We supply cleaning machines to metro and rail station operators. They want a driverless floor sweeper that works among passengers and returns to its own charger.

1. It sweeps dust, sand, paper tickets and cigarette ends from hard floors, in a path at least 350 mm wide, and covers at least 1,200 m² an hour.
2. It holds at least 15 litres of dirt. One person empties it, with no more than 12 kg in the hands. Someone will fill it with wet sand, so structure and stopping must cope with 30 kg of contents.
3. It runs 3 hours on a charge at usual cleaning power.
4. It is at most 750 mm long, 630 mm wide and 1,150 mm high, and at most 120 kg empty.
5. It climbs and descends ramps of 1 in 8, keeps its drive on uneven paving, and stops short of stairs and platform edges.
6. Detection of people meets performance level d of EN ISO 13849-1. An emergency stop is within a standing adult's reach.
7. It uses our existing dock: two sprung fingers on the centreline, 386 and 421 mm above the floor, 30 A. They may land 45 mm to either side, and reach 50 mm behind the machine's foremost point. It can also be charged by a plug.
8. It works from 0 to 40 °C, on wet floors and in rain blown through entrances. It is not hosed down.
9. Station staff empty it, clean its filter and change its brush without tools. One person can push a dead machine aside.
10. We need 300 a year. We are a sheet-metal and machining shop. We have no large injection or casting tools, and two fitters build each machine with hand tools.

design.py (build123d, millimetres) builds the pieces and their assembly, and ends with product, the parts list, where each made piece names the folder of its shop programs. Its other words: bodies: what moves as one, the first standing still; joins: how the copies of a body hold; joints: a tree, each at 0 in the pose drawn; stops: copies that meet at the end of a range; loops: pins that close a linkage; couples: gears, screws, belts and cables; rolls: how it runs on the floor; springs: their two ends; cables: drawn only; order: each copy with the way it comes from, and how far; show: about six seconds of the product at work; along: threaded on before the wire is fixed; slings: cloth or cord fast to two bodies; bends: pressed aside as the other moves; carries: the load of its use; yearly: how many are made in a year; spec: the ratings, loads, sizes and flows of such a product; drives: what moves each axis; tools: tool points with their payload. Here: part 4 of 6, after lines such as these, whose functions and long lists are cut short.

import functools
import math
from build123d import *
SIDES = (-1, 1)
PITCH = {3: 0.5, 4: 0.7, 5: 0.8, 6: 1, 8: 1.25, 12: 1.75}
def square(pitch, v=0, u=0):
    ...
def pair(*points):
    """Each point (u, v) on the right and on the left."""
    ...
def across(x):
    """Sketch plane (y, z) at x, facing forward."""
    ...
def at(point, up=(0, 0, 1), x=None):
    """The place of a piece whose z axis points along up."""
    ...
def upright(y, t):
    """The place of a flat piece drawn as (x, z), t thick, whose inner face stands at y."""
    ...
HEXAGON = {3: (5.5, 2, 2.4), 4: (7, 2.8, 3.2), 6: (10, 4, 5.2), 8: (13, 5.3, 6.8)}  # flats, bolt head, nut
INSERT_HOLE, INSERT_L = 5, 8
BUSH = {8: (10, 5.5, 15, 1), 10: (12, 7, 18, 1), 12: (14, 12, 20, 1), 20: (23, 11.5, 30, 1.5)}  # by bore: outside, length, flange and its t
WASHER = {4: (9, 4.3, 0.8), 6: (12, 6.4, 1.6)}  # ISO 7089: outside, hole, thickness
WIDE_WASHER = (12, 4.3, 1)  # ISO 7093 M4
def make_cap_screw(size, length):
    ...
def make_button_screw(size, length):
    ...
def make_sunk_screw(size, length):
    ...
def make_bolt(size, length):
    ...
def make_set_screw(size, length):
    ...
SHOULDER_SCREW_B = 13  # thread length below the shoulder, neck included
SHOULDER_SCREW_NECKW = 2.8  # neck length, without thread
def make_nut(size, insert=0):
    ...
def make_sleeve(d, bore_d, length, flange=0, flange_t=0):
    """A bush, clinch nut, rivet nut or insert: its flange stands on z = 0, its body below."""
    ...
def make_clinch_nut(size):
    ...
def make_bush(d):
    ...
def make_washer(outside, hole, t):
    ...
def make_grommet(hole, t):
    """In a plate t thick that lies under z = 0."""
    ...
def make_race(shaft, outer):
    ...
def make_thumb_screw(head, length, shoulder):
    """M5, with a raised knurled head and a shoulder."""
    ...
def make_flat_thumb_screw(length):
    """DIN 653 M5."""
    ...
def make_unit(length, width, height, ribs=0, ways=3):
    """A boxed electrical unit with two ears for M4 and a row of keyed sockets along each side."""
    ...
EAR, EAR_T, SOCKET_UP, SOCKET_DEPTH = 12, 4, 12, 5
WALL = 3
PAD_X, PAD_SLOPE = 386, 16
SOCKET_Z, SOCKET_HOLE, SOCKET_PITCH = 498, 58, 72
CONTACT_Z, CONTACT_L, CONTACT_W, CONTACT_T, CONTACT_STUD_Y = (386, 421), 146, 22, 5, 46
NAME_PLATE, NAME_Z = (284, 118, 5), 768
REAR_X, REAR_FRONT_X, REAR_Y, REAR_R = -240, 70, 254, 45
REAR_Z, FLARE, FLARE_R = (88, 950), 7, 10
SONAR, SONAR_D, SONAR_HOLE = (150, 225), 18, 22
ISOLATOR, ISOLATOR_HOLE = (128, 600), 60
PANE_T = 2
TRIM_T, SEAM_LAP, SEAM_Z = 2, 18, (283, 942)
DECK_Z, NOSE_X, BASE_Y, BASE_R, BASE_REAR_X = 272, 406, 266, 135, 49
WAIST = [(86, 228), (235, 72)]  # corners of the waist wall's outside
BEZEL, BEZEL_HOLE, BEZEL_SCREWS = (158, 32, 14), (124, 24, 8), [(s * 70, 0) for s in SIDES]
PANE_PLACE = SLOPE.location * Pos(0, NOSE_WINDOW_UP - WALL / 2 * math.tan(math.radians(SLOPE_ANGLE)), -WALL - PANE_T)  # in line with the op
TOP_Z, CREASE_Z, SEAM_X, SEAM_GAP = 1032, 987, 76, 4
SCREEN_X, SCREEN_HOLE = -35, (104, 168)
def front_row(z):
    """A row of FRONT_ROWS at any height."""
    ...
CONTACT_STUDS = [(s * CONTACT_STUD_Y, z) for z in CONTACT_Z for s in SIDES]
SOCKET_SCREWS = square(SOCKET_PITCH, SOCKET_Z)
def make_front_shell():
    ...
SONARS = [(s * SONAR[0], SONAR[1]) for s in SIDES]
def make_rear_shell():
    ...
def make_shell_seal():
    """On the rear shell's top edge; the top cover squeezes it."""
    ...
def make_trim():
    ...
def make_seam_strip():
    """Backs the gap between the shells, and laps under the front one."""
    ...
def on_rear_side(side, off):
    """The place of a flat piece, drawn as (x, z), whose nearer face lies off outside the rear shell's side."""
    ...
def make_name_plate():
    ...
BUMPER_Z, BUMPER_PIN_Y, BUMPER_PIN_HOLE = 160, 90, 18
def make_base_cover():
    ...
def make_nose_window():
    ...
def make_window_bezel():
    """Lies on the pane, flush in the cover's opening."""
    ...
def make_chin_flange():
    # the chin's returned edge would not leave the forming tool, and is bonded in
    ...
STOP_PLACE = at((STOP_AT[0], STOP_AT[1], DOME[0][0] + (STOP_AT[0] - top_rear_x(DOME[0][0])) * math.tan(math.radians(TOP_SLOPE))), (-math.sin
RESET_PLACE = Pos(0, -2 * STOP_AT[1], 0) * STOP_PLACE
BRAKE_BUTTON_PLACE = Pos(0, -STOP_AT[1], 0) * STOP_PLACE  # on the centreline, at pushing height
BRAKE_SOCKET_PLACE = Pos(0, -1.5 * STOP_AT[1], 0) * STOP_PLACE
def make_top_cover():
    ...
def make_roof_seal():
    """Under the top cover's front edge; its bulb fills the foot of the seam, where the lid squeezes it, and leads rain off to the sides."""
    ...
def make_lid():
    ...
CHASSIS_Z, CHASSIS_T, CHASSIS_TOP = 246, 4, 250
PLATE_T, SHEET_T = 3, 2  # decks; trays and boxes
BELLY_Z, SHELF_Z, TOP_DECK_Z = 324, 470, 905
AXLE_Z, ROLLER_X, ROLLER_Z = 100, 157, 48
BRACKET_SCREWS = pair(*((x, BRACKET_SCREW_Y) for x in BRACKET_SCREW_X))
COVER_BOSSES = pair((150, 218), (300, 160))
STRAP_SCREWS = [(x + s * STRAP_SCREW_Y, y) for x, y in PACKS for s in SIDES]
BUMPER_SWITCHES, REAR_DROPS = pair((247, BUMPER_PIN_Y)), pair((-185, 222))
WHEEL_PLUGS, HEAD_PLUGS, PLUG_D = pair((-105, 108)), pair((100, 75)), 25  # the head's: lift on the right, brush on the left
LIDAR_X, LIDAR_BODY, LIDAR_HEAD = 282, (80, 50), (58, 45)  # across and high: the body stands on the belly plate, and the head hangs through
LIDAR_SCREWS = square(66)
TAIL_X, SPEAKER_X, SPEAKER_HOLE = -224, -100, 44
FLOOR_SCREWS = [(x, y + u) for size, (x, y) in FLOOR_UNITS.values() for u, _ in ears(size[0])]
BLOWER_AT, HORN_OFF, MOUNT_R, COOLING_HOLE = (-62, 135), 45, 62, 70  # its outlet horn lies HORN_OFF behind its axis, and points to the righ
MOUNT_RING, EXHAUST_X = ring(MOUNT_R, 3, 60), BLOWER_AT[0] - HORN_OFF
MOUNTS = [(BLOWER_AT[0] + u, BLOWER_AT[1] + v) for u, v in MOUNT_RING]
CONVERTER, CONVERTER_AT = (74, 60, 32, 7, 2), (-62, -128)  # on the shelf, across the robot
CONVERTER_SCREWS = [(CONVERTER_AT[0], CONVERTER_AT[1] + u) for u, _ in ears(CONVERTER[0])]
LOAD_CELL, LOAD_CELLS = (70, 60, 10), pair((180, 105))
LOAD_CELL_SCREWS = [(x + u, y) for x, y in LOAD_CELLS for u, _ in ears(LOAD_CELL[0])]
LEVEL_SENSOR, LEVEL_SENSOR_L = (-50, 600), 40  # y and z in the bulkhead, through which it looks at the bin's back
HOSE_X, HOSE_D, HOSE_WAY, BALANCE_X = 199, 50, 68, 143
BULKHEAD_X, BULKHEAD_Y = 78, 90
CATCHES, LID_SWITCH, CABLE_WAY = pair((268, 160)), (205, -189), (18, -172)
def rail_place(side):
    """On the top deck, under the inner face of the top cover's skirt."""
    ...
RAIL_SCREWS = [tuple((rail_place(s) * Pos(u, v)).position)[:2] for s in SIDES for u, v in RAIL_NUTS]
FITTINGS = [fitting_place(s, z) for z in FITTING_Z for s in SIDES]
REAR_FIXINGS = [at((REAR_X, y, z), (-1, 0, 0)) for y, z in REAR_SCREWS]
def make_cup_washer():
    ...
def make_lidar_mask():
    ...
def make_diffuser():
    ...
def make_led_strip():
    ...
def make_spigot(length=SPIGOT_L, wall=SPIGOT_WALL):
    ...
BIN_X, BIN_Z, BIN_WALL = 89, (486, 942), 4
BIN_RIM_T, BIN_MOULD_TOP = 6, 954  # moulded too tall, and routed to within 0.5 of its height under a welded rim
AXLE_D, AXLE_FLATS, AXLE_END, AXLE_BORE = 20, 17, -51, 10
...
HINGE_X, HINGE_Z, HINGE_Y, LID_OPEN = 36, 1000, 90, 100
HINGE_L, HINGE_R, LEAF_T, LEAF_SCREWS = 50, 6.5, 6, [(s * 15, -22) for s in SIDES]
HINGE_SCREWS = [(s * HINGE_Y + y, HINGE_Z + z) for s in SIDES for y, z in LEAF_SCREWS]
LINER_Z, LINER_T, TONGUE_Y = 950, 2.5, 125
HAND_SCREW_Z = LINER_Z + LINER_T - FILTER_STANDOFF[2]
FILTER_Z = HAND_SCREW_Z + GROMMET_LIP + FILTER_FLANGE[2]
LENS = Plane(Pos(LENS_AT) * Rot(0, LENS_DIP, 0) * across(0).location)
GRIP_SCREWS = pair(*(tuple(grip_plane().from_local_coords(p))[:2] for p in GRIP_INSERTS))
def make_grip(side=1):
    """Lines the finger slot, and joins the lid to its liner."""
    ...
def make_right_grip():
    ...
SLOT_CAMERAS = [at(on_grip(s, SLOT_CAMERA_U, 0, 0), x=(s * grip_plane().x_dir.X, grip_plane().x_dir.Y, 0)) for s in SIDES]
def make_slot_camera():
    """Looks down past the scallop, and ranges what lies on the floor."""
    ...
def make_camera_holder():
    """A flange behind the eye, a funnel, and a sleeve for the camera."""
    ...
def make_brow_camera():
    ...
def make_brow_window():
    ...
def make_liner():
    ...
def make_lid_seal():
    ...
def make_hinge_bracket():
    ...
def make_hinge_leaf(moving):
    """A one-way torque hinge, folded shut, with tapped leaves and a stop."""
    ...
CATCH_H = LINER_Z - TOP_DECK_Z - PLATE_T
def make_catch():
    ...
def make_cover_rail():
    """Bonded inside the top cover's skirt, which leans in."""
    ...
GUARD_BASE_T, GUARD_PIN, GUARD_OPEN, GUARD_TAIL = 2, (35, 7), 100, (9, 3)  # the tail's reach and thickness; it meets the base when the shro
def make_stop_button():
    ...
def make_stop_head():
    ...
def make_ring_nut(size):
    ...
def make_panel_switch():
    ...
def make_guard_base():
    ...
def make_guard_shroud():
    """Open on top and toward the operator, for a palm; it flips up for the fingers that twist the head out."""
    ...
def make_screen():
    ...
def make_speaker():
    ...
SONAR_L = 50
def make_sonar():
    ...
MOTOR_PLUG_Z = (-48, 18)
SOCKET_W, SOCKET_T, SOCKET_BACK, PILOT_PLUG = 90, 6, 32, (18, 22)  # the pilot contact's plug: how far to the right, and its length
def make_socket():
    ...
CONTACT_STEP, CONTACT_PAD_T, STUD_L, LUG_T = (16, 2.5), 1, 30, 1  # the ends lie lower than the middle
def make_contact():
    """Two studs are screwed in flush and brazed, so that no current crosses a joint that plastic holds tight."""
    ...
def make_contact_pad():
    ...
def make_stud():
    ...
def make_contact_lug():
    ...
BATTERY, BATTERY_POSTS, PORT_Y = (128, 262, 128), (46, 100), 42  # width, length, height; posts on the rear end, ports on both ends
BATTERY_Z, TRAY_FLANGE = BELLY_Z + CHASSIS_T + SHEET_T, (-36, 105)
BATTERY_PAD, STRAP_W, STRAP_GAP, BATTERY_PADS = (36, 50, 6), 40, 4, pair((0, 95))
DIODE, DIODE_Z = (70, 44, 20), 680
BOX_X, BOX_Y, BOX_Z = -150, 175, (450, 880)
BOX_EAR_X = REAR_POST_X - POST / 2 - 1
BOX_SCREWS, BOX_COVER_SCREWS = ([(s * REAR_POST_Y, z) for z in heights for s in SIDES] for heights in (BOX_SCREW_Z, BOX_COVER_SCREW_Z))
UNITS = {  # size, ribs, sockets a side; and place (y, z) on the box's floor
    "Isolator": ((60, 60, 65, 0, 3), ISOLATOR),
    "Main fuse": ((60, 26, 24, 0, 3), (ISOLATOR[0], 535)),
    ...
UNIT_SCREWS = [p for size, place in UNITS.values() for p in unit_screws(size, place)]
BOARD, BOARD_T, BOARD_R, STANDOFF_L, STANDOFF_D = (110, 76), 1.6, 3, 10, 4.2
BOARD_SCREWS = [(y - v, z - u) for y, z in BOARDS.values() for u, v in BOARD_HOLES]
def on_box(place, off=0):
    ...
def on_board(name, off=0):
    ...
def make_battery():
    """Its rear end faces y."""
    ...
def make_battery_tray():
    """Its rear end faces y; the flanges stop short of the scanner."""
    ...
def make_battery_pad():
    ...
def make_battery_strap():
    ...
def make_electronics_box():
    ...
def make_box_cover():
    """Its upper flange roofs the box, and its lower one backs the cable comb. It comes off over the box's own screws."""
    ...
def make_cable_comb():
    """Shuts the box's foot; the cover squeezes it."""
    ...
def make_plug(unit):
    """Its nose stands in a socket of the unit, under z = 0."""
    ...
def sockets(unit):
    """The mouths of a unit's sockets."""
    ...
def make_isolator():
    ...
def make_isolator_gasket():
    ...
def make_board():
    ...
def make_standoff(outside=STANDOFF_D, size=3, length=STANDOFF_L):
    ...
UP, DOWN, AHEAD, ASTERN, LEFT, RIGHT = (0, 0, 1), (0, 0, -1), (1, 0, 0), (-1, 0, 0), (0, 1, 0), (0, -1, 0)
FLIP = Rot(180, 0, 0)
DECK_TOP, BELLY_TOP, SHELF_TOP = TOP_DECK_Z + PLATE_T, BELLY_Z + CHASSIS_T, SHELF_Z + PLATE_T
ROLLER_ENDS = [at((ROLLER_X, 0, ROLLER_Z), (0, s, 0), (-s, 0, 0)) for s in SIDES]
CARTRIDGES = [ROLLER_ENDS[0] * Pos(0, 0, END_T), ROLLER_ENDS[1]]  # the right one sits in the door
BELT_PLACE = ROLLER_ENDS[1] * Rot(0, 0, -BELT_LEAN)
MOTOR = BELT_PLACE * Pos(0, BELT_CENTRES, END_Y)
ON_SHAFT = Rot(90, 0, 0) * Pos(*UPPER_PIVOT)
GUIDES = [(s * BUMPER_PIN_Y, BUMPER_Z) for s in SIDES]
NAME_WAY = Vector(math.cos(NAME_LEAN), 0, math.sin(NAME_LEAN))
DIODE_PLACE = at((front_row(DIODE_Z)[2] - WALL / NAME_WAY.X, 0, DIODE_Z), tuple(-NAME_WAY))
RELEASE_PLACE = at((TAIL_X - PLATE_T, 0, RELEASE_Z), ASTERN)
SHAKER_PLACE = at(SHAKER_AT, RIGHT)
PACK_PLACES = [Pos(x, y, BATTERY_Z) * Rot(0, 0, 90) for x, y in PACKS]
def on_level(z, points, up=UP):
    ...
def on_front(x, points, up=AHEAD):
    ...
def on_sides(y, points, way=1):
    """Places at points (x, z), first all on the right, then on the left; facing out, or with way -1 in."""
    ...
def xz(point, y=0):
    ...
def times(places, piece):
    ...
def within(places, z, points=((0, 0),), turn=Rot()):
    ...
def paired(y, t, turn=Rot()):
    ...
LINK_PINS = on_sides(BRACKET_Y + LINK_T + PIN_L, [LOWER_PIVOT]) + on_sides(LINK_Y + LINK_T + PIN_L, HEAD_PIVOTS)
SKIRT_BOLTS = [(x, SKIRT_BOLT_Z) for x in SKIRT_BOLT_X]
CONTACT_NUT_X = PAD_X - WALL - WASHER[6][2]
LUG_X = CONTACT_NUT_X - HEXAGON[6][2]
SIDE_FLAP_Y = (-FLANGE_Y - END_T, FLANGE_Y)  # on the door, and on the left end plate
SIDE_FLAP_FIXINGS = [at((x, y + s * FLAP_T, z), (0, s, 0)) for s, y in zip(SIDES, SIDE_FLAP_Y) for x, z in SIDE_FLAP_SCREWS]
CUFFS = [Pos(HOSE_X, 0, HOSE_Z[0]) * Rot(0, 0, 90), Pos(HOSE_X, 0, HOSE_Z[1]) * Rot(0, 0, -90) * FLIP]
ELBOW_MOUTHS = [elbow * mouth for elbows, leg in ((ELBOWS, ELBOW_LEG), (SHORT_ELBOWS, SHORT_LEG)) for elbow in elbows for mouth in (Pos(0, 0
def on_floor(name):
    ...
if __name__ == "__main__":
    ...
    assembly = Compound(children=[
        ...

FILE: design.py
        *times(on_front(BAND_X + BAND_T, GUIDES), make_button_screw(5, 10)),  # Band screw
        Pos(0, 0, BUMPER_Z) * make_bumper_strip(),  # Bumper strip-1
        *times(on_level(CHASSIS_Z, BUMPER_SWITCHES, DOWN), make_barrel_sensor(80)),  # Bumper switch
        *times(SWIVEL_PLACES, make_swivel_mount()),  # Swivel mount
        *times(BALL_PLACES, make_swivel_ball()),  # Swivel ball
        *times(within(SWIVEL_PLACES, SWIVEL[2], SWIVEL_SCREWS), make_button_screw(4, 16)),  # Swivel screw
        *times(FRONT_SENSORS + on_level(CHASSIS_Z, REAR_DROPS, DOWN), make_barrel_sensor(55)),  # Drop sensor
        DEPTH_PLACE * make_depth_camera(),  # Depth camera-1
        *times(within([DEPTH_PLACE], EAR_T, [(s * DEPTH_SCREW_Y, 0) for s in SIDES]), make_button_screw(4, 8)),  # Depth camera screw
        Pos(LIDAR_X, 0, BELLY_TOP) * make_lidar(),  # Lidar-1
        *times(within([Pos(LIDAR_X, 0, BELLY_TOP)], EAR_T, LIDAR_SCREWS), make_button_screw(4, 8)),  # Lidar screw
        at((WAIST[1][0], 0, (DECK_Z + BELLY_Z) / 2), AHEAD) * make_lidar_mask(),  # Lidar mask-1
        Pos(0, 0, BELLY_TOP) * make_diffuser(),  # Diffuser-1
        Pos(0, 0, BELLY_TOP + 1) * make_led_strip(),  # Light strip-1
        on_floor("Computer"),  # Computer-1
        on_floor("Modem"),  # Modem-1
        on_floor("Sensor junction"),  # Sensor junction-1
        on_floor("Tilt sensor"),  # Tilt sensor-1
        on_floor("Standby battery"),  # Standby battery-1
        *times(on_level(CHASSIS_TOP + EAR_T, FLOOR_SCREWS), make_button_screw(4, 8)),  # Computer screw
        *times(on_front(REAR_X - FLARE, SONARS, ASTERN), make_sonar()),  # Sonar
        *times(on_front(TAIL_X - PLATE_T, SONARS) + on_front(TAIL_X, SONARS, ASTERN), make_ring_nut(SONAR_D)),  # Sonar nut
        RELEASE_PLACE * make_panel_switch(),  # Release switch-1
        RELEASE_PLACE * Pos(0, 0, -PLATE_T) * make_ring_nut(22),  # Release switch nut-1
        Pos(SPEAKER_X, 0, CHASSIS_TOP) * make_speaker(),  # Speaker-1

        make_right_link_bracket(),  # Right link bracket-1
        make_link_bracket(),  # Left link bracket-1
        *times(on_level(CHASSIS_Z - LINK_T, BRACKET_SCREWS, DOWN), make_button_screw(6, 16)),  # Link bracket screw
        *times(on_sides(BRACKET_Y + LINK_T, [UPPER_PIVOT]), make_bush(SHAFT_D)),  # Shaft bush
        ON_SHAFT * Rot(0, 0, -LINK_DIP) * make_lift_shaft(),  # Lift shaft-1
        Pos(0, LEVER_T / 2, 0) * ON_SHAFT * Rot(0, 0, -LEVER_LAG) * make_lever(),  # Lever-1
        *times(paired(LINK_Y, LINK_T, ARM_TURN), make_lift_arm()),  # Lift arm
        *times(paired(LINK_Y + LINK_T, END_WASHER_T, ARM_TURN), make_arm_cap()),  # Arm cap
        *times(on_sides(LINK_Y + LINK_T + END_WASHER_T, [tuple((ARM_TURN * Pos(u, v)).position)[:2] for u, v in ARM_CAP_SCREWS]), make_button_screw(3, 6)),  # Arm cap screw
        *times(on_sides(LINK_Y + LINK_T + END_WASHER_T, [UPPER_PIVOT]), make_button_screw(6, 12)),  # Arm screw
        *times(paired(LINK_Y, LINK_T, Pos(*LOWER_PIVOT) * Rot(0, 0, -LINK_DIP)), make_lower_link()),  # Lower link
        *times(on_sides(LINK_Y, [LOWER_PIVOT], -1) + on_sides(SIDE_Y, HEAD_PIVOTS, -1), make_bush(PIN_D)),  # Link bush
        *times(LINK_PINS, make_link_pin()),  # Link pin
        *times(within(LINK_PINS, PIN_HEAD), make_sunk_screw(5, 16)),  # Link screw
        Pos(ACTUATOR_PIN[0], 0, ACTUATOR_PIN[1]) * make_actuator_housing(),  # Actuator housing-1
        Pos(ACTUATOR_PIN[0], 0, ACTUATOR_PIN[1]) * make_actuator_rod(),  # Actuator rod-1
        *times([at((x, -FORK_W / 2, z), RIGHT) for x, z in (ACTUATOR_PIN, LEVER_PIN)], make_cap_screw(6, 40)),  # Actuator bolt
        *times([at((x, FORK_W / 2, z), LEFT) for x, z in (ACTUATOR_PIN, LEVER_PIN)], make_nut(6, 1.8)),  # Actuator nut
        Pos(BALANCE_X, 0, BALANCE_Z[0]) * make_balance_spring(),  # Balance spring-1
        Pos(BALANCE_X, 0, BALANCE_Z[1]) * make_spring_anchor(),  # Spring anchor-1
        Pos(BALANCE_X, 0, BELLY_TOP) * make_nut(6),  # Anchor nut-1

        make_hood(),  # Hood-1
        across(HOOD_X[1] - HOOD_T).location * make_hood_front(),  # Hood front-1
        make_funnel_roof(),  # Funnel roof-1
        across(BALANCE_X - END_T / 2).location * make_spring_lug(),  # Spring lug-1
        upright(-END_Y, END_T) * make_right_end_plate(),  # Right end plate-1
        upright(END_Y, END_T) * make_left_end_plate(),  # Left end plate-1
        upright(FLANGE_Y, FENCE_H) * make_belt_fence(),  # Belt fence-1
        upright(FLANGE_Y, FENCE_H) * at((*FENCE[3], FENCE_H), (-FENCE_FRONT.Y, FENCE_FRONT.X, 0), FENCE_FRONT) * make_fence_front(),  # Fence front-1
        upright(-FLANGE_Y, END_T) * make_roller_door(),  # Roller door-1
        *times([at((x, -FLANGE_Y - END_T, z), RIGHT) for x, z in DOOR_SCREWS], make_thumb_screw(16, 8, DOOR_PILOT)),  # Door screw
        Pos(HOSE_X, 0, FUNNEL_Z[1] + HOOD_T) * make_spigot(),  # Hood spigot-1
        *times(on_sides(FLANGE_Y, SPACERS), make_spacer()),  # Spacer
        *times(on_front(HOOD_X[0] + HOOD_T, flap_screws("rear")) + on_front(HOOD_X[1] - HOOD_T, flap_screws("front"), ASTERN), make_clinch_nut(4)),  # Flap nut
        across(HOOD_X[0] - FLAP_T).location * make_rear_flap(),  # Rear flap-1
        across(HOOD_X[1]).location * make_front_flap(),  # Front flap-1
        *times([at((HOOD_X[0] - FLAP_T, 0, FLAP_SCREW_Z["rear"]), ASTERN), at((HOOD_X[1] + FLAP_T, 0, FLAP_SCREW_Z["front"]), AHEAD)], make_flap_clamp()),  # Flap clamp
        *times(on_front(HOOD_X[0] - FLAP_T - CLAMP_T, flap_screws("rear"), ASTERN) + on_front(HOOD_X[1] + FLAP_T + CLAMP_T, flap_screws("front")), make_button_screw(4, 10)),  # Flap screw
        *times([upright(y, FLAP_T) for y in SIDE_FLAP_Y], make_side_flap()),  # Side flap
        *times(SIDE_FLAP_FIXINGS, make_washer(*WIDE_WASHER)),  # Side flap washer
        *times(within(SIDE_FLAP_FIXINGS, WIDE_WASHER[2]), make_button_screw(4, 8)),  # Side flap screw
        ROLLER_ENDS[0] * make_roller(),  # Roller-1
        *times(CARTRIDGES, make_bearing_housing()),  # Bearing housing
        *times(within(CARTRIDGES, FLANGE_Y + 4, HOUSING_SCREWS), make_sunk_screw(4, 8)),  # Housing screw
        *times([place * Pos(0, 0, y) for place in CARTRIDGES for y in BEARING_Y], make_race(STUB_D, False)),  # Roller bearing inner
        *times([place * Pos(0, 0, y) for place in CARTRIDGES for y in BEARING_Y], make_race(STUB_D, True)),  # Roller bearing outer
        CARTRIDGES[0] * make_idler_stub(),  # Idler stub-1
        ROLLER_ENDS[0] * Pos(0, 0, DOG_Y[0]) * make_roller_spring(),  # Roller spring-1
        ROLLER_ENDS[1] * make_drive_stub(),  # Drive stub-1
        ROLLER_ENDS[1] * Pos(0, 0, PULLEY_Y) * make_roller_pulley(),  # Roller pulley-1
        ROLLER_ENDS[1] * Pos(0, STUB_FLAT[1] + 8, PULLEY_Y + PULLEY_W / 2) * Rot(-90, 0, 0) * make_set_screw(4, 8),  # Roller pulley screw-1
        MOTOR * make_brush_motor(),  # Brush motor-1
        MOTOR * make_brush_rotor(),  # Brush motor rotor-1
        *times(within([MOTOR], END_T, square(MOTOR_PITCH)), make_button_screw(4, 10)),  # Motor screw
        MOTOR * Pos(0, 0, PULLEY_Y - END_Y) * make_motor_pulley(),  # Motor pulley-1
        MOTOR * Pos(0, 8.5, PULLEY_Y - END_Y - PULLEY_HUB / 2) * Rot(-90, 0, 0) * make_set_screw(4, 5),  # Motor pulley screw-1
        BELT_PLACE * Pos(0, 0, PULLEY_Y + (PULLEY_W - BELT_W) / 2) * Rot(0, 0, 90) * make_belt(),  # Belt-1
        BELT_PLACE * Pos(0, 0, FLANGE_Y) * make_belt_guard(),  # Belt guard-1
        *times(within([BELT_PLACE], FLANGE_Y + GUARD_EAR, GUARD_SCREWS), make_button_screw(4, 8)),  # Guard screw
        make_belt_cover(),  # Belt cover-1
        at(xz(BELT_COVER_SCREW, FLANGE_Y + HOOD_T), LEFT) * make_button_screw(4, 6),  # Belt cover screw-1
        make_right_side_bracket(),  # Right side bracket-1
        make_side_bracket(),  # Left side bracket-1
        *times(on_sides(SIDE_Y + LINK_T, SPACERS), make_button_screw(6, 16)),  # Side bracket screw
        *times(paired(SIDE_Y + LINK_T + SKIRT_T / 2, SKIRT_T), make_skirt()),  # Skirt
        *times([at((SKIRT_MIDDLE, s * (SIDE_Y + LINK_T), 0), (0, s, 0), (-s, 0, 0)) for s in SIDES], make_skirt_holder()),  # Skirt holder
        *times(paired(SIDE_Y + LINK_T + SKIRT_T, CLAMP_T), make_skirt_clamp()),  # Skirt clamp
        *times(on_sides(SIDE_Y + LINK_T + SKIRT_T + CLAMP_T, SKIRT_BOLTS), make_bolt(6, 20)),  # Skirt bolt

        *times(on_sides(SIDE_Y, SKIRT_BOLTS, -1), make_nut(6, 1.8)),  # Skirt nut
        Pos(HOSE_X, 0, HOSE_Z[0]) * make_hose(),  # Hose-1
        *times(CUFFS, make_hose_cuff()),  # Hose cuff
        *times(within(CUFFS, -14) + ELBOW_MOUTHS, make_hose_clamp()),  # Hose clamp

        make_bin(),  # Bin-1
        Pos(0, 0, BIN_Z[1] - BIN_RIM_T) * make_bin_rim(),  # Bin rim-1
        Pos(HOSE_X, 0, BIN_Z[0]) * make_riser(),  # Riser-1
        *times(on_front(HANDLE_X[0], HANDLES), make_bin_handle()),  # Bin handle
        *times(on_front(HANDLE_X[1], HANDLES), make_end_washer()),  # End washer
        *times(on_front(HANDLE_X[1] + END_WASHER_T, HANDLES), make_button_screw(6, 12)),  # Handle screw
        make_deflector(),  # Deflector-1
        *times(on_front(BIN_X + BIN_WALL + DEFLECTOR_T, DEFLECTOR_SCREWS), make_clinch_nut(5)),  # Deflector nut
        *times(on_front(BIN_X, DEFLECTOR_SCREWS, ASTERN), make_button_screw(5, 10)),  # Deflector screw
        Pos(HOSE_X, 0, SHELF_TOP) * make_bin_seat(),  # Bin seat-1
        *times(on_level(SHELF_TOP, LOAD_CELLS), make_load_cell()),  # Load cell
        *times(on_level(SHELF_TOP + EAR_T, LOAD_CELL_SCREWS), make_button_screw(4, 8)),  # Load cell screw
        *times(on_level(SHELF_TOP + LOAD_CELL[2], LOAD_CELLS), make_bin_pad()),  # Bin pad
        at((BULKHEAD_X, *LEVEL_SENSOR), ASTERN) * make_barrel_sensor(LEVEL_SENSOR_L),  # Level sensor-1
        *times(on_level(LINER_Z - BIN_STOP[2], BIN_STOPS), make_bin_stop()),  # Bin stop
        *times(on_level(LINER_Z + LINER_T, FILTER_SCREWS, DOWN), make_standoff(*FILTER_STANDOFF)),  # Filter standoff
        Pos(0, 0, LINER_Z - GASKET_T) * make_filter_gasket(),  # Filter gasket-1
        Pos(*FILTER_AT, FILTER_Z) * make_filter(),  # Filter-1
        *times(on_level(FILTER_Z, FILTER_SCREWS), make_grommet(FILTER_EAR_HOLE, FILTER_FLANGE[2])),  # Filter grommet
        *times(on_level(HAND_SCREW_Z, FILTER_SCREWS, DOWN), make_flat_thumb_screw(10)),  # Hand screw
        make_shaker_arm(),  # Shaker arm-1
        Pos(SHAKER_AT[0], FILTER_AT[1], FILTER_Z + FILTER[2] - 0.5) * make_shaker_pad(),  # Shaker pad-1
        SHAKER_PLACE * make_shaker(),  # Shaker-1
        *times(within([SHAKER_PLACE], EAR_T, [(s * SHAKER_PITCH / 2, 0) for s in SIDES]), make_button_screw(4, 8)),  # Shaker screw
        Pos(0, 0, LINER_Z + LINER_T) * make_filter_housing(),  # Filter housing-1
        Pos(*SHAKER_CABLE, LINER_Z + LINER_T + FILTER_ROOM_H + WALL) * make_grommet(SHAKER_GROMMET, WALL),  # Shaker grommet-1
        *times(ELBOWS, make_elbow()),  # Elbow
        *times(SHORT_ELBOWS, make_elbow(SHORT_LEG)),  # Short elbow
        *times([elbow * at((ELBOW_LEG - ELBOW_GRIP, 0, 0), AHEAD) for elbow in ELBOWS], make_pipe_joiner()),  # Pipe joiner
        Pos(EXHAUST_X, 0, EXHAUST_PIPE[0]) * make_exhaust_pipe(),  # Exhaust pipe-1
        Pos(*BLOWER_AT, BLOWER_Z) * make_blower(),  # Blower-1
        Pos(*BLOWER_AT, BLOWER_Z) * make_impeller(),  # Impeller-1
        *times(on_level(SHELF_TOP, MOUNTS), make_rubber_mount()),  # Rubber mount
        *times(on_level(SHELF_Z, MOUNTS, DOWN), make_button_screw(6, 8)),  # Mount screw
        Pos(*BLOWER_AT, BLOWER_Z) * make_silencer(),  # Silencer-1
        Pos(*CONVERTER_AT, SHELF_TOP) * Rot(0, 0, 90) * make_unit(*CONVERTER),  # Converter-1
        *times(on_level(SHELF_TOP + EAR_T, CONVERTER_SCREWS), make_button_screw(4, 8)),  # Converter screw

        *times(within(PACK_PLACES, -SHEET_T), make_battery_tray()),  # Battery tray
        *times(PACK_PLACES, make_battery()),  # Battery
        *times(PACK_PLACES, make_battery_strap()),  # Battery strap
        *times(within(PACK_PLACES, BATTERY[2] + STRAP_GAP, BATTERY_PADS, FLIP), make_battery_pad()),  # Battery pad
        *times(on_level(BATTERY_Z + SHEET_T, STRAP_SCREWS), make_cap_screw(6, 10)),  # Strap screw
        make_electronics_box(),  # Electronics box-1
        make_box_cover(),  # Box cover-1
        *times(on_front(BOX_EAR_X - SHEET_T, BOX_SCREWS, ASTERN), make_button_screw(5, 12)),  # Box screw
        *times(on_front(BOX_EAR_X - 2 * SHEET_T, BOX_COVER_SCREWS, ASTERN), make_button_screw(5, 16)),  # Box cover screw
        Pos(0, 0, BOX_Z[0]) * make_cable_comb(),  # Cable comb-1
        at((BOX_EAR_X - SHEET_T, *ISOLATOR), AHEAD) * make_isolator_gasket(),  # Isolator gasket-1
        *times(on_front(BOX_X, UNIT_SCREWS), make_clinch_nut(4)),  # Unit nut
        *times([on_box(p, EAR_T) for p in UNIT_SCREWS], make_button_screw(4, 8)),  # Unit screw
        on_box(ISOLATOR) * make_isolator(),  # Isolator-1
        on_box(UNITS["Main fuse"][1]) * make_unit(*UNITS["Main fuse"][0]),  # Main fuse-1
        on_box(UNITS["Contactor"][1]) * make_unit(*UNITS["Contactor"][0]),  # Contactor-1
        on_box(UNITS["Fuse block"][1]) * make_unit(*UNITS["Fuse block"][0]),  # Fuse block-1
        on_box(UNITS["Wheel drive"][1]) * make_unit(*UNITS["Wheel drive"][0]),  # Wheel drive-1
        *times(sockets("Wheel drive"), make_plug("Wheel drive")),  # Drive plug
        on_box(UNITS["Brush driver"][1]) * make_unit(*UNITS["Brush driver"][0]),  # Brush driver-1
        on_box(UNITS["Fan driver"][1]) * make_unit(*UNITS["Fan driver"][0]),  # Fan driver-1
        on_box(UNITS["Safety relay"][1]) * make_unit(*UNITS["Safety relay"][0]),  # Safety relay-1
        *times(sockets("Safety relay"), make_plug("Safety relay")),  # Controller plug
        *times(on_front(BOX_X, BOARD_SCREWS, ASTERN), make_standoff()),  # Standoff
        on_board("Power board") * make_board(),  # Power board-1
        on_board("Motion board") * make_board(),  # Motion board-1
        *times([on_box(p, STANDOFF_L - SHEET_T + BOARD_T) for p in BOARD_SCREWS], make_button_screw(3, 6)),  # Board screw

        make_lid(),  # Lid-1
        make_right_grip(),  # Right grip-1
        make_grip(),  # Left grip-1
        *times(SLOT_CAMERAS, make_slot_camera()),  # Slot camera
        *times(on_level(LINER_Z + LINER_T, GRIP_SCREWS, DOWN), make_sleeve(INSERT_HOLE, 4, INSERT_L)),  # Grip insert
        *times(on_level(LINER_Z, GRIP_SCREWS, DOWN), make_button_screw(4, 8)),  # Liner screw
        make_camera_holder(),  # Camera holder-1
        LENS.location * make_brow_camera(),  # Brow camera-1
        LENS.location * make_brow_window(),  # Brow window-1
        make_liner(),  # Liner-1
        Pos(0, 0, LINER_Z - SEAL_T) * make_lid_seal(),  # Lid seal-1
        *times(on_level(HINGE_Z, pair((HINGE_X, HINGE_Y))), make_hinge_leaf(False)),  # Fixed leaf
        *times(on_level(HINGE_Z, pair((HINGE_X, HINGE_Y))), make_hinge_leaf(True)),  # Moving leaf
        *times(on_front(HINGE_X - HINGE_R - PLATE_T, HINGE_SCREWS, ASTERN), make_button_screw(5, 8)),  # Fixed leaf screw
        *times(on_front(HINGE_X + HINGE_R + LINER_T, HINGE_SCREWS), make_button_screw(5, 8)),  # Moving leaf screw
        make_hinge_bracket(),  # Hinge bracket-1
        *times(on_level(DECK_TOP, CATCHES), make_catch()),  # Magnetic catch
        *times(on_level(TOP_DECK_Z, CATCHES, DOWN), make_nut(6, 1.8)),  # Catch nut
        Pos(*LID_SWITCH, DECK_TOP) * make_barrel_sensor(CATCH_H - 2),  # Lid switch-1

        make_top_cover(),  # Top cover-1
        make_roof_seal(),  # Roof seal-1
        *times([rail_place(s) for s in SIDES], make_cover_rail()),  # Cover rail
        *times(on_level(DECK_TOP + SHEET_T, RAIL_SCREWS), make_clinch_nut(4)),  # Rail nut
        *times(on_level(TOP_DECK_Z, RAIL_SCREWS, DOWN), make_button_screw(4, 10)),  # Rail screw
        STOP_PLACE * make_guard_base(),  # Stop guard base-1
        STOP_PLACE * make_guard_shroud(),  # Stop guard shroud-1
        STOP_PLACE * make_stop_button(),  # Stop button-1
        STOP_PLACE * make_stop_head(),  # Stop button head-1
        STOP_PLACE * Pos(0, 0, -WALL) * make_ring_nut(22),  # Stop button nut-1
        RESET_PLACE * make_panel_switch(),  # Reset button-1
        RESET_PLACE * Pos(0, 0, -WALL) * make_ring_nut(22),  # Reset button nut-1
        BRAKE_BUTTON_PLACE * make_panel_switch(),  # Brake button-1
        BRAKE_BUTTON_PLACE * Pos(0, 0, -WALL) * make_ring_nut(22),  # Brake button nut-1
        BRAKE_SOCKET_PLACE * make_panel_switch(),  # Brake socket-1
        BRAKE_SOCKET_PLACE * Pos(0, 0, -WALL) * make_ring_nut(22),  # Brake socket nut-1
        Pos(SCREEN_X, 0, TOP_Z) * make_screen(),  # Screen-1
        make_base_cover(),  # Base cover-1
        *times(on_level(CHASSIS_TOP, COVER_BOSSES), make_cover_boss()),  # Cover boss
        *times(on_level(CHASSIS_TOP, COVER_BOSSES, DOWN), make_sleeve(INSERT_HOLE, 4, INSERT_L)),  # Boss insert
        *times(on_level(CHASSIS_Z, COVER_BOSSES, DOWN), make_button_screw(4, 12)),  # Base cover screw
        PANE_PLACE * make_nose_window(),  # Nose window-1
        PANE_PLACE * Pos(0, 0, PANE_T) * make_window_bezel(),  # Window bezel-1
        *times(within([PANE_PLACE], PANE_T + WALL, BEZEL_SCREWS), make_button_screw(3, 8)),  # Bezel screw
        *times(within([PANE_PLACE], -HEXAGON[3][2], BEZEL_SCREWS), make_nut(3)),  # Bezel nut
        make_chin_flange(),  # Chin flange-1
        make_rear_shell(),  # Rear shell-1
        make_shell_seal(),  # Shell seal-1
        *times([on_rear_side(s, 0) for s in SIDES], make_trim()),  # Trim
        *times([on_rear_side(s, -WALL - TRIM_T) for s in SIDES], make_seam_strip()),  # Seam strip
        make_front_shell(),  # Front shell-1
        *times(FITTINGS + REAR_FIXINGS, make_cup_washer()),  # Cup washer
        *times(within(FITTINGS + REAR_FIXINGS, 2), make_button_screw(8, 20)),  # Shell screw
        at((front_row(NAME_Z)[2], 0, NAME_Z), tuple(NAME_WAY)) * make_name_plate(),  # Name plate-1
        DIODE_PLACE * make_unit(*DIODE),  # Charging diodes-1
        at((PAD_X, 0, SOCKET_Z), AHEAD) * make_socket(),  # Charging socket-1
        *times(on_front(PAD_X + SOCKET_T, SOCKET_SCREWS), make_button_screw(4, 20)),  # Socket screw
        *times(on_front(PAD_X, [(0, z) for z in CONTACT_Z]), make_contact_pad()),  # Contact pad
        *times(on_front(PAD_X + CONTACT_PAD_T, [(0, z) for z in CONTACT_Z]), make_contact()),  # Contact
        *times(on_front(PAD_X + CONTACT_PAD_T + CONTACT_T, CONTACT_STUDS), make_stud()),  # Contact stud
        *times(on_front(PAD_X - WALL, SOCKET_SCREWS, ASTERN), make_washer(*WASHER[4])),  # Front washer
        *times(on_front(PAD_X - WALL, CONTACT_STUDS, ASTERN), make_washer(*WASHER[6])),  # Contact washer
        *times(on_front(CONTACT_NUT_X, CONTACT_STUDS, ASTERN) + on_front(LUG_X - LUG_T, CONTACT_STUDS[1::2], ASTERN), make_nut(6)),  # Contact nut
        *times(on_front(LUG_X, CONTACT_STUDS[1::2], ASTERN), make_contact_lug()),  # Contact lug
        *times(on_front(PAD_X - WALL - WASHER[4][2], SOCKET_SCREWS, ASTERN), make_nut(4, 1.8)),  # Front nut
    ])


# ---------------------------------------------------------------- the product
STEEL, STAINLESS, ALUMINIUM, SHEET_ALUMINIUM = "mild steel S235", "stainless steel 304", "aluminium 6061-T6", "aluminium 5052-H32"
FRAME_PAINT, WHITE, BRIGHT, BLACK = "dark grey paint", "#f2f2f5 plastic", "stainless steel", "black plastic"


def made(material, finish, *names):
    return {name: {"folder": name.lower().replace(" ", "_"), "material": material, "finish": finish} for name in names}


def standard(size, *names):
    return {name: {"bought": size, "finish": BRIGHT} for name in names}


def bought(what, material, finish, grams, **more):
    return {"bought": what, "material": material, "finish": finish, "grams": grams, **more}


def thread(d, start, end, male=False, pitch=None):
    return {"male": male, "d": d, "pitch": pitch or PITCH[d], "from": list(start), "to": list(end)}


def tapped(d, points, z0, z1):
    return [thread(d, (u, v, z0), (u, v, z1)) for u, v in points]


def bush(d, grams):
    outside, length, flange, _ = BUSH[d]
    return bought(f"flanged plain bush {d} x {outside} x {length}, flange {flange}, plastic", "filled pa6 with solid lubricant", "dark grey plastic", grams)


def lined_bush(d, grams):
    outside, length, flange, _ = BUSH[d]
    return bought(f"flanged composite bush {d} x {outside} x {length}, flange {flange}", "mild steel strip with sintered bronze and PTFE lining", "tin-plated steel", grams)


def with_nut(name, what, grams, d, pitch, z0, z1, finish=BLACK):
    """A part that a ring nut holds in a panel."""
    return {name: bought(what, "PA6", finish, grams, threads=[thread(d, (0, 0, z0), (0, 0, z1), True, pitch)]), f"{name} nut": bought(what, "PA6", "grey plastic", 3, threads=[thread(d, (0, 0, 0), (0, 0, -5), pitch=pitch)])}


def thumb_screw(what, grams, start, length):
    return bought(what, "stainless steel", BRIGHT, grams, threads=[thread(5, (0, 0, -start), (0, 0, -length), True)])


def barrel(what, grams):
    return bought(what, "brass", "chrome", grams, threads=[thread(12, (0, 0, 0), (0, 0, -7), True, 1)])


def n(name, *numbers):
    """Copies by their numbers."""
    return [f"{name}-{k}" for k in numbers]


def upto(name, last, first=1):
    return n(name, *range(first, last + 1))


def of_side(name, k, each):
    """The copies of side k: 1 right, 2 left."""
    return upto(name, k * each, (k - 1) * each + 1)


def ones(*names, k=1):
    return [f"{name}-{k}" for name in names]


def put(copies, way=None, travel=60, **more):
    return {"put": [copies] if isinstance(copies, str) else copies, **({"from": way, "travel": travel} if way else {}), **more}


def group(name, *steps):
    return {"group": name, "steps": list(steps)}


def joined(how, base, copies):
    return [[copy, base, how] for copy in copies]


def hinge(name, on, moves, point, axis, **more):
    return {"name": name, "type": "hinge", "on": on, "moves": moves, "at": point, "axis": axis, **more}


HUB_MOTOR = "frameless outer-rotor hub motor 128 x 28, 24 V 250 W, 10 N m, Hall sensors"
ENCODER = "magnetic encoder ring and reader 62, bore 52, 4096 counts"
BRAKE = "permanent-magnet holding brake 32 N m, on without power, 24 V 18 W, potted coil, 103 x 29, for a fixed axle"
CASTOR = "swivel castor, top plate 77 x 67, 75 x 25 polyurethane, 75 kg"
ACTUATOR = "electric linear actuator 24 V 1 A, 500 N, 10 mm/s, stroke 40, self-locking, end switches, position signal, with a long fork"
BRUSH_MOTOR = "brushless motor 57 mm, 24 V 125 W, 0.4 N m, 3000 rpm, Hall sensors"
BLOWER = "brushless tangential-bypass vacuum motor for wet and dry, 140 mm, 24 V 340 W, 18000 rpm, with cooling fan, shaft seal and thermistor"
HINGE = f"one-way torque hinge 50 x 64, 7 N m against closing, tapped M5, stop at {LID_OPEN} degrees"
STOP_BUTTON = "emergency stop button 22 mm, low 30 mm head, twist release, 2 NC"
STOP_GUARD = "flip guard for a 22 mm emergency stop, yellow base and open clear shroud"
STRIP_BRUSH = "strip brush 84 x 76, nylon bristles in a flanged aluminium holder"
HOSE = "stretch duct of polyurethane-coated fabric on a wire helix, bore 50, with two rubber cuffs"
SWIVEL_MOUNT = "clamping ball mount for M12 x 1 sensors, 15 degrees each way"
WHEEL_DRIVE = "dual brushless servo drive 24 V, 2 x 15 A, peak 30 A, CAN, safe torque off, encoder repeat, with its keyed plugs"
SAFETY_CONTROLLER = "configurable safety controller 24 V: 24 inputs, 8k2 edge, two encoder and two 4-20 mA inputs, four 2 A outputs, eight signal outputs, contactor monitoring, CAN, with its keyed plugs"
HAND = ("right", "left")

pieces = {
    **made(STEEL, FRAME_PAINT, "Chassis plate", "Cheek", "Cross web", "Actuator lug", "Hanger", "Nose gusset", "Side web", "Pivot sleeve", "Bumper channel", "Camera bracket", "Drop bracket", "Tail plate", "Belly plate", "Prop", "Front post", "Rear post", "Shell boss", "Shelf", "Shelf spigot", "Bin guide", "Bulkhead", "Top deck", "Standpipe", "Standpipe flange", "Deck rib", "Hinge bracket"),
    **made(STEEL, "white paint", "Waist wall"),
    **made(STEEL, "zinc steel", "Battery tray", "Battery strap"),
    **made("structural steel S355", "zinc steel", "Rocker", "Liner", "Shaker arm"),
    **made("stainless spring steel 301", BRIGHT, "Bumper band"),
    **made("steel C45", "zinc steel", "Axle", "Rocker pin"),
    **made(ALUMINIUM, "aluminium", "Axle leg", "Axle cap", "Rim", "Inner cover", "Outer cover", "Brake shroud", "Bearing housing", "Bin handle"),
    **made(SHEET_ALUMINIUM, "aluminium", "Electronics box", "Box cover", "Cover rail"),
    **made(STAINLESS, BRIGHT, "Right link bracket", "Left link bracket", "Lift shaft", "Lever", "Lift arm", "Arm cap", "End washer", "Lower link", "Hood", "Hood front", "Funnel roof", "Spring lug", "Right end plate", "Left end plate", "Belt fence", "Fence front", "Belt cover", "Roller door", "Hood spigot", "Spacer", "Flap clamp", "Right side bracket", "Left side bracket", "Skirt clamp", "Deflector"),
    **made("stainless steel 303", BRIGHT, "Guide pin", "Stop collar", "Link pin", "Idler stub", "Drive stub", "Cup washer"),
    **made("stainless steel 304", BRIGHT, "Bumper spring", "Balance spring", "Roller spring"),
    **made("copper", "nickel", "Contact"),
    **made("rubber NR", "#8a4a26 rubber", "Tyre"),
    **made("rubber EPDM", "black rubber", "Rear flap", "Front flap", "Side flap", "Lidar mask", "Bin pad", "Bin stop", "Shaker pad", "Contact pad"),
    **made("foam", "black foam", "Bin seat", "Filter gasket", "Lid seal", "Battery pad", "Cable comb", "Isolator gasket"),
    **made("ABS", WHITE, "Front shell", "Rear shell", "Base cover", "Top cover", "Lid", "Cover boss"),
    **made("ABS", BLACK, "Filter housing", "Pipe joiner", "Exhaust pipe", "Belt guard"),
    **made("ABS", "#f0d200 plastic", "Trim"),
    **made("ABS", "#566070 plastic", "Seam strip"),
    **made("acrylic", "#a898f0 plastic", "Diffuser"),
    **made("acrylic", "#b4e2bc plastic", "Name plate"),
    **made("acrylic", "#22222a plastic", "Nose window", "Brow window"),
    **made("ABS", "dark grey plastic", "Window bezel"),
    **made("HDPE", "dark grey plastic", "Bin", "Bin rim", "Riser"),
    **made("PA12", BLACK, "Right grip", "Left grip"),
    **made("PA12", WHITE, "Camera holder", "Chin flange"),
    **made("FR4", "green", "Power board", "Motion board"),
    **standard("ISO4762 M8x25", "Leg screw"), **standard("ISO4762 M8x45", "Cap screw"), **standard("ISO4762 M6x40", "Actuator bolt"), **standard("ISO4762 M6x10", "Strap screw"),  # the lever's slot runs on the bolt's plain shank
    **standard("ISO10642 M5x16", "Outer cover screw", "Inner cover screw", "Link screw"), **standard("ISO10642 M4x10", "Brake disc screw"), **standard("ISO10642 M4x8", "Housing screw"),
    **standard("ISO4017 M8x20", "Castor bolt"), **standard("ISO4017 M6x20", "Skirt bolt"),
    **standard("ISO7380 M3x6", "Board screw", "Arm cap screw"), **standard("ISO7380 M3x8", "Bezel screw"), **standard("ISO4032 M3", "Bezel nut"), **standard("ISO7380 M4x6", "Belt cover screw"),
    **standard("ISO7380 M4x8", "Depth camera screw", "Lidar screw", "Converter screw", "Load cell screw", "Computer screw", "Side flap screw", "Guard screw", "Shaker screw", "Unit screw", "Liner screw"),
    **standard("ISO7380 M4x10", "Flap screw", "Motor screw", "Rail screw"), **standard("ISO7380 M4x12", "Base cover screw"), **standard("ISO7380 M4x16", "Swivel screw"), **standard("ISO7380 M4x20", "Socket screw"),
    **standard("ISO7380 M5x8", "Fixed leaf screw", "Moving leaf screw"), **standard("ISO7380 M5x10", "Band screw", "Deflector screw"), **standard("ISO7380 M5x12", "Box screw"), **standard("ISO7380 M5x16", "Box cover screw"),
    **standard("ISO7380 M6x8", "Mount screw"), **standard("ISO7380 M6x12", "Arm screw", "Handle screw"), **standard("ISO7380 M6x16", "Link bracket screw", "Side bracket screw"),
    **standard("ISO7380 M8x20", "Shell screw"),
    **standard("ISO4026 M4x8", "Roller pulley screw"), **standard("ISO4026 M4x5", "Motor pulley screw"), **standard("ISO4026 M5x16", "Brake set screw"),
    **standard("ISO7040 M8", "Castor nut"), **standard("ISO7040 M6", "Actuator nut", "Skirt nut", "Catch nut"), **standard("ISO10511 M4", "Front nut"),
    **standard("ISO4032 M8", "Tip roller nut"), **standard("ISO4032 M6", "Anchor nut"), **standard("ISO7089 M4", "Front washer"), **standard("ISO7089 M6", "Contact washer"),
    **{name: {"bought": size, "material": "brass", "finish": "nickel"} for name, size in (("Contact stud", f"ROD M6x{STUD_L}"), ("Contact nut", "ISO4032 M6"))},
    "Contact lug": bought("crimp ring terminal M6 for 6 mm2", "copper", "tin", 2),
    "Side flap washer": bought("wide washer ISO 7093 M4", "stainless steel", BRIGHT, 0.8),
    "Spring anchor": bought(f"spring anchor M6 x {ANCHOR_L}, with a hole", "stainless steel", BRIGHT, 9, threads=[thread(6, (0, 0, 4), (0, 0, ANCHOR_L - 4), True)]),
    **standard("CLINCH M4", "Unit nut", "Rail nut"), **standard("CLINCH M6", "Chassis nut"),
    **{name: {"bought": size, "material": "hardened stainless steel A286", "finish": BRIGHT} for name, size in (("Flap nut", "CLINCH M4"), ("Deflector nut", "CLINCH M5"))},  # the kind made for stainless sheet
    **standard("STANDOFF M3x10", "Standoff"), **standard("STANDOFF M5x14", "Filter standoff"),
    **{name: {"bought": "INSERT M4x8"} for name in ("Grip insert", "Boss insert")},
    **standard("DIN6799 9", "Rocker clip"), **standard("DIN6799 8", "Guide clip"),
    **{f"Hub bearing {race}": bought("ball bearing 6004-2RS, 20 x 42 x 12", "bearing steel", "steel", grams) for race, grams in (("inner", 24), ("outer", 45))},
    **{f"Roller bearing {race}": bought("ball bearing 6001-2RS, 12 x 28 x 8", "bearing steel", "steel", grams) for race, grams in (("inner", 7), ("outer", 15))},
    "Cover O-ring": {"bought": "ORING 124.4x2"},
    "Rivet nut": bought("rivet nut M5, flat head", "zinc steel", "zinc steel", 2, threads=tapped(5, [(0, 0)], 1, -12)),
    "Hub stator": bought(HUB_MOTOR, "electrical steel and copper", "copper", 1350),
    "Hub magnet ring": bought(HUB_MOTOR, "steel and NdFeB", "blackened steel", 660),
    "Hub seal": bought("rotary shaft seal 20 x 35 x 7, type A, nbr", "rubber", "black rubber", 10),
    "Encoder ring": bought(ENCODER, "steel", "blackened steel", 45),
    "Encoder reader": bought(ENCODER, "PBT", BLACK, 5),
    "Brake body": bought(BRAKE, "steel", "zinc steel", 1200, threads=[thread(5, (0, AXLE_FLATS / 2, BRAKE_SCREW_Z), (0, BRAKE_D / 2, BRAKE_SCREW_Z))]),
    "Brake disc": bought(BRAKE, "steel", "blackened steel", 240),
    "Brake seal": bought("V-ring seal VA-110, for shafts of 105 to 115, nbr", "rubber", "black rubber", 20),
    "Cable seal": bought("rubber cable seal for a 10 mm bore, cable 7, 10 long, nbr", "rubber", "black rubber", 1),
    "Tip roller": bought("polyurethane roller 50 x 20, plain bore 10", "polyurethane on nylon", "#5a3a28 plastic", 42),
    "Tip roller screw": bought("shoulder screw 10 x 20, M8, ISO 7379, 12.9", "alloy steel 12.9", "blackened steel", 27, threads=[thread(8, (0, 0, -SHOULDER_SCREW_NECKW), (0, 0, -SHOULDER_SCREW_B), True)]),
    "Rocker bush": bush(PIVOT_D, 0.9), "Link bush": bush(PIN_D, 0.4), "Guide bush": lined_bush(GUIDE_D, 3), "Shaft bush": lined_bush(SHAFT_D, 12),
    "Castor plate": bought(CASTOR, "zinc steel", "zinc steel", 153),
    "Castor fork": bought(CASTOR, "zinc steel", "zinc steel", 194),
    "Castor wheel": bought(CASTOR, "polyurethane", "#b5303a plastic", 87),

    "Bumper strip": bought("EPDM safety edge 42 x 14, half round, with 8k2 end resistor", "rubber", "#3c3f48 rubber", 430),
    "Bumper switch": barrel("inductive proximity switch M12, 24 V, NC", 45),
    "Drop sensor": barrel("time-of-flight distance sensor M12, 24 V, 1.5 m, two taught windows, each with its own output", 30),
    "Swivel mount": bought(SWIVEL_MOUNT, "PA6-GF30", BLACK, 11),
    "Swivel ball": bought(SWIVEL_MOUNT, "PA6-GF30", BLACK, 3, threads=[thread(12, (0, 0, BALL_W / 2), (0, 0, -BALL_W / 2), pitch=1)]),
    "Lid switch": barrel("inductive proximity switch M12, short, 24 V, NO", 25),
    "Level sensor": barrel("capacitive level sensor M12, 24 V, 12 mm, NC", 25),
    "Load cell": bought("low platform load cell 70 x 60 x 10, 50 kg, with overload stop and amplifier, 24 V, 0-10 V, IP67", "aluminium", "aluminium", 95),
    "Converter": bought("sealed buck-boost converter, 18-36 V to 24 V 4 A, within 2 %", "aluminium", "aluminium", 260),
    "Depth camera": bought("stereo depth camera 124 x 29 x 26, USB 5 V 3 W", "aluminium", BLACK, 110),
    "Lidar": bought("safety laser scanner 80 x 80 x 95, PL d, 270 degrees, switched protective fields to 5 m, 75 ms, two OSSD outputs, ranges by Ethernet, IP65, 24 V 6 W", "aluminium and polycarbonate", BLACK, 700),
    "Light strip": bought("self-adhesive LED strip 24 V 8 W, 10 mm", "polyimide board", "white plastic", 25),
    "Computer": bought("fanless navigation computer IP65, 12 V 30 W, Ethernet, USB, CAN", "aluminium", "black paint", 750),
    "Modem": bought("4G and Wi-Fi router IP65, 12 V 4 W", "aluminium", "black paint", 160),
    "Actuator housing": bought(ACTUATOR, "aluminium and zinc", "aluminium", 640),
    "Actuator rod": bought(ACTUATOR, "stainless steel", "chrome", 150),
    "Roller": bought("roller brush 96 x 400, V rows of nylon bristles on a polypropylene core", "polypropylene", BLACK, 850),
    "Roller pulley": bought("timing pulley HTD 3M, 60 teeth, 15 mm belt, bore 12", "aluminium", "aluminium", 130, threads=[thread(4, (0, 6, PULLEY_W / 2), (0, 20, PULLEY_W / 2))]),
    "Motor pulley": bought("timing pulley HTD 3M, 16 teeth, 15 mm belt, bore 8", "aluminium", "aluminium", 10, threads=[thread(4, (0, 4, -PULLEY_HUB / 2), (0, 8.9, -PULLEY_HUB / 2))]),
    "Belt": bought(f"timing belt HTD 3M, 15 wide, endless, {BELT_TEETH * BELT_PITCH} long", "rubber", "black rubber", 14),
    "Brush motor": bought(BRUSH_MOTOR, "steel and aluminium", "black paint", 800, threads=tapped(4, square(MOTOR_PITCH), 0, -9)),
    "Brush motor rotor": bought(BRUSH_MOTOR, "steel", "steel", 300),
    "Skirt": bought(STRIP_BRUSH, "nylon", BLACK, 12),
    "Skirt holder": bought(STRIP_BRUSH, "aluminium", "aluminium", 50),
    "Hose": bought(HOSE, "fabric", "dark grey rubber", 110, flexible=True, tube=HOSE_D + 2 * HOSE_WALL),
    "Hose cuff": bought(HOSE, "rubber", "black rubber", 20),
    **with_nut("Motor plug", "sealed hybrid panel socket M25 with its keyed plug, 4 x 30 A and 12 signals", 60, PLUG_D, 1.5, 0, MOTOR_PLUG_Z[1]),
    "Roof seal": bought("self-adhesive EPDM sponge edge seal 15 x 4.5", "foam", "grey foam", 12, flexible=True),
    "Shell seal": bought("self-adhesive EPDM sponge strip 5 x 6", "foam", "black foam", 10),
    "Lead bush": bought("nylon cable bush 8 x 7 x 7, ribbed", "PA6", BLACK, 0.1),
    "Band grommet": bought("rubber grommet, bore 4, groove 10 x 2", "rubber", "black rubber", 1, flexible=True),
    "Shaker grommet": bought("rubber grommet, bore 4, groove 10 x 3", "rubber", "black rubber", 1, flexible=True),
    "Elbow": bought("silicone hose elbow 90 degrees, bore 50, legs 102", "silicone", "black rubber", 85, flexible=True),
    "Short elbow": bought(f"silicone hose elbow 90 degrees, bore 50, legs {ELBOW_LEG} and {SHORT_LEG}", "silicone", "black rubber", 68, flexible=True),
    "Hose clamp": bought("worm-drive hose clamp 40-60 x 9", "stainless steel", BRIGHT, 20),
    "Filter": bought("washable pleated polyester panel filter 200 x 146 x 44, 0.4 m2, with a flange and a shaker bar", "polyester", "white plastic", 300),
    "Shaker": bought("vibration motor 24 V 5 W, 20 N at 4500 rpm, flanged", "steel", "zinc steel", 70),
    "Filter grommet": bought(f"anti-vibration grommet, bore 7.5, groove {FILTER_EAR_HOLE} x 4, EPDM 35 Shore A", "rubber", "black rubber", 1, flexible=True),
    "Hand screw": thumb_screw("flat knurled thumb screw DIN 653 M5 x 10", 11, 0, 10),
    "Door screw": thumb_screw("knurled shoulder thumb screw M5 x 8, shoulder 6 x 3.5, head 16", 8, DOOR_PILOT[1], 8),
    "Blower": bought(BLOWER, "steel and aluminium", "zinc steel", 1200, threads=tapped(6, MOUNT_RING, 0, 10)),
    "Impeller": bought(BLOWER, "aluminium and steel", "aluminium", 330),
    "Rubber mount": bought("anti-vibration mount 20 x 20, M6 stud 18 long, M6 hole 6 deep", "rubber on steel", "black rubber", 20, threads=[thread(6, (0, 0, 0), (0, 0, MOUNT_TAP)), thread(6, (0, 0, MOUNT_H), (0, 0, MOUNT_H + MOUNT_STUD), True)]),
    "Silencer": bought("acoustic foam sleeve 100 x 76 x 20", "foam", "black foam", 4),
    "Battery": bought("LiFePO4 battery pack 25.6 V 30 Ah, for use in parallel, with protection board, fuse, thermistors, CAN and a fused charging port", "steel case", "#24508c paint", 7250),
    "Standby battery": bought("sealed standby battery module IP65, LiFePO4, 25 Wh, regulated 24 V 2 A, with charger, protection board, thermistor and a loop in its output for a switch", "PA6", BLACK, 300),
    "Sensor junction": bought("sealed passive sensor junction box, eleven M8 ports and one multicore", "PA6", "yellow plastic", 125),
    "Tilt sensor": bought("two-channel safety inclination sensor, PL d, gyro-compensated, 0.5 degree, 2 x 4-20 mA, IP67, 24 V 1 W", "PBT", BLACK, 80),
    "Charging diodes": bought("dual-input ideal diode module 40 A, 36 V", "aluminium", "black paint", 90),
    "Isolator": bought("battery isolator switch 100 A", "PA6", "red plastic", 170),
    "Main fuse": bought("MIDI fuse 60 A in a covered holder", "PA6", BLACK, 45),
    "Contactor": bought("DC contactor 80 A, coil 24 V, with mirror contact and precharge relay", "PA6", BLACK, 330),
    "Fuse block": bought("four-way blade fuse block with negative bus: 30 A, 10 A, 20 A and a separately fed 10 A", "PA6", BLACK, 120),
    "Wheel drive": bought(WHEEL_DRIVE, "aluminium", "black paint", 450),
    "Drive plug": bought(WHEEL_DRIVE, "PA6", "green plastic", 12),
    "Brush driver": bought("brushless motor driver 24 V 10 A, CAN, safe torque off", "aluminium", "black paint", 170),
    "Fan driver": bought("brushless motor driver 24 V 20 A, soft start, CAN, safe torque off", "aluminium", "black paint", 190),
    "Safety relay": bought(SAFETY_CONTROLLER, "PA6", "yellow plastic", 170),
    "Controller plug": bought(SAFETY_CONTROLLER, "PA6", BLACK, 2),
    "Brow camera": bought("wide-angle time-of-flight camera module 20 mm, 110 x 90 degrees, USB 5 V 2 W", "aluminium", BLACK, 12),
    "Slot camera": bought("sealed time-of-flight camera 60 x 25 x 14, slanted face, 100 x 60 degrees, USB 5 V 2 W", "aluminium", BLACK, 30),
    "Fixed leaf": bought(HINGE, "zinc", "black paint", 85, threads=[thread(5, (-HINGE_R, y, z), (LEAF_T - HINGE_R, y, z)) for y, z in LEAF_SCREWS]),
    "Moving leaf": bought(HINGE, "zinc", "black paint", 65, threads=[thread(5, (HINGE_R, y, z), (HINGE_R - LEAF_T, y, z)) for y, z in LEAF_SCREWS]),
    "Magnetic catch": bought("neodymium pot magnet catch 16 mm on a post, M6 stud, 60 N", "steel", "zinc steel", 42, threads=[thread(6, (0, 0, 0), (0, 0, -12), True)]),
    "Stop guard base": bought(STOP_GUARD, "polycarbonate", "yellow plastic", 8),
    "Stop guard shroud": bought(STOP_GUARD, "polycarbonate", "clear", 12),
    **with_nut("Stop button", STOP_BUTTON, 35, 22, 1.5, 0, -16),
    "Stop button head": bought(STOP_BUTTON, "PA6", "red plastic", 8),
    **with_nut("Reset button", "flush push button 22 mm, IP67, 1 NO", 25, 22, 1.5, 0, -16, "blue plastic"),
    **with_nut("Brake button", "flush push button 22 mm, IP67, 1 NO, 24 V 3 A, sprung back", 25, 22, 1.5, 0, -16),
    **with_nut("Brake socket", "capped two-pole panel socket 22 mm, IP67, 24 V 5 A, with a break contact that the plug opens", 25, 22, 1.5, 0, -16, "grey plastic"),
    **with_nut("Release switch", "key switch 22 mm, IP67, two changeover contacts, 24 V 3 A", 45, 22, 1.5, 0, -16),
    "Screen": bought("7 inch touch screen, 12 V 5 W, panel mount", "glass and ABS", BLACK, 380),
    "Speaker": bought("waterproof loudspeaker 50 mm, 8 ohm 3 W", "ABS", BLACK, 40),
    **with_nut("Sonar", "ultrasonic sensor M18 x 50, 24 V, 2 m, with two nuts", 20, SONAR_D, 1, 0, -SONAR_L),
    "Charging socket": bought("flanged charging socket 50 A with a sprung cap, and a pilot contact on an M8 plug that any inserted charger plug opens", "PA6", BLACK, 220),
}

bodies = {
    "frame": ["Chassis plate-1"],
    "rocker": ones("Rocker", "Rocker pin", "Rocker clip") + upto("Castor plate", 2) + upto("Castor bolt", 8) + upto("Castor nut", 8),
    "bumper": ones("Bumper band", "Band grommet", "Bumper strip") + upto("Guide pin", 2) + upto("Stop collar", 2) + upto("Guide clip", 2) + upto("Band screw", 2),
    "lift arms": ones("Lift shaft", "Lever") + upto("Lift arm", 2) + upto("Arm cap", 2) + upto("Arm cap screw", 6) + upto("Arm screw", 2) + n("Link pin", 3, 5) + n("Link screw", 3, 5),
    "actuator": ones("Actuator housing", "Actuator bolt", "Actuator nut"),
    "actuator rod": ["Actuator rod-1"] + ones("Actuator bolt", "Actuator nut", k=2),
    "head": ones("Hood", "Hood front", "Funnel roof", "Spring lug", "Right end plate", "Left end plate", "Roller door", "Hood spigot", "Rear flap", "Front flap", "Brush motor", "Belt", "Belt guard", "Belt fence", "Fence front", "Belt cover", "Belt cover screw", "Right side bracket", "Left side bracket", "Hose cuff", "Hose clamp")
    + [copy for name, count in (("Door screw", 2), ("Spacer", 6), ("Flap nut", 6), ("Flap clamp", 2), ("Flap screw", 6), ("Side flap", 2), ("Side flap washer", 4), ("Side flap screw", 4), ("Bearing housing", 2), ("Housing screw", 6), ("Roller bearing outer", 4), ("Motor screw", 4), ("Guard screw", 2), ("Side bracket screw", 6), ("Skirt", 2), ("Skirt holder", 2), ("Skirt clamp", 2), ("Skirt bolt", 4), ("Skirt nut", 4)) for copy in upto(name, count)]
    + upto("Link bush", 6, 3),
    "roller": ones("Roller", "Roller spring", "Idler stub", "Drive stub", "Roller pulley", "Roller pulley screw") + upto("Roller bearing inner", 4),
    "brush rotor": ones("Brush motor rotor", "Motor pulley", "Motor pulley screw"),
    "impeller": ["Impeller-1"],
    "lid": ones("Lid", "Right grip", "Left grip", "Camera holder", "Brow camera", "Brow window", "Liner", "Lid seal", "Filter", "Filter gasket", "Filter housing", "Shaker", "Shaker arm", "Shaker pad", "Shaker grommet")
    + [copy for name, count in (("Grip insert", 4), ("Liner screw", 4), ("Moving leaf", 2), ("Moving leaf screw", 4), ("Slot camera", 2), ("Filter standoff", 2), ("Filter grommet", 2), ("Hand screw", 2), ("Bin stop", 2), ("Shaker screw", 2)) for copy in upto(name, count)],
    "stop guard": ["Stop guard shroud-1"],
}
joints = [
    hinge("rocker", "frame", "rocker", [CASTOR_X, 0, PIVOT_Z], AHEAD, range=[-ROCK, ROCK]),
    {"name": "bumper", "type": "slide", "on": "frame", "moves": "bumper", "at": [CHANNEL_X[1], 0, BUMPER_Z], "axis": ASTERN, "range": [0, BUMPER_TRAVEL]},
    hinge("lift arms", "frame", "lift arms", xz(UPPER_PIVOT), RIGHT),
    {
        "name": "float", "type": "turn-slide", "on": "lift arms", "moves": "actuator rod", "at": xz(LEVER_PIN), "axis": [math.cos(math.radians(LEVER_LAG)), 0, -math.sin(math.radians(LEVER_LAG))], "about": LEFT,
        "range": list(FLOAT), "after": {"lift": 0}, "holds_by": "load",  # the floor moves the head, and with it the slot
    },
    {"name": "lift", "type": "slide", "on": "actuator rod", "moves": "actuator", "at": xz(ACTUATOR_PIN), "axis": ASTERN, "range": list(LIFT_RANGE), "after": {"float.slide": FLOAT[1]}},  # the bolt first runs to the slot's end
    hinge("head", "lift arms", "head", xz(HEAD_PIVOTS[0]), LEFT),
    hinge("roller", "head", "roller", [ROLLER_X, 0, ROLLER_Z], RIGHT),
    hinge("brush rotor", "head", "brush rotor", xz(MOTOR_AT, END_Y), RIGHT),
    hinge("fan", "frame", "impeller", [*BLOWER_AT, BLOWER_Z], UP),
    hinge("lid", "frame", "lid", [HINGE_X, 0, HINGE_Z], RIGHT, range=[0, LID_OPEN], holds_by=["Fixed leaf-1", "Moving leaf-1"]),
    hinge("stop guard", "frame", "stop guard", list((STOP_PLACE * Pos(0, *GUARD_PIN)).position), LEFT, range=[0, GUARD_OPEN]),
]
loops = [{"between": ["frame", "actuator"], "at": xz(ACTUATOR_PIN), "axis": LEFT}]
joins = [
    *joined("weld", "Chassis plate-1", upto("Cheek", 2) + ones("Cross web", "Hanger", "Nose gusset", "Waist wall", "Tail plate") + upto("Drop bracket", 2) + upto("Front post", 2) + upto("Rear post", 2)),  # MIG
    *joined("weld", "Cross web-1", upto("Cheek", 2) + ["Actuator lug-1"]), *joined("weld", "Nose gusset-1", upto("Cheek", 2)),
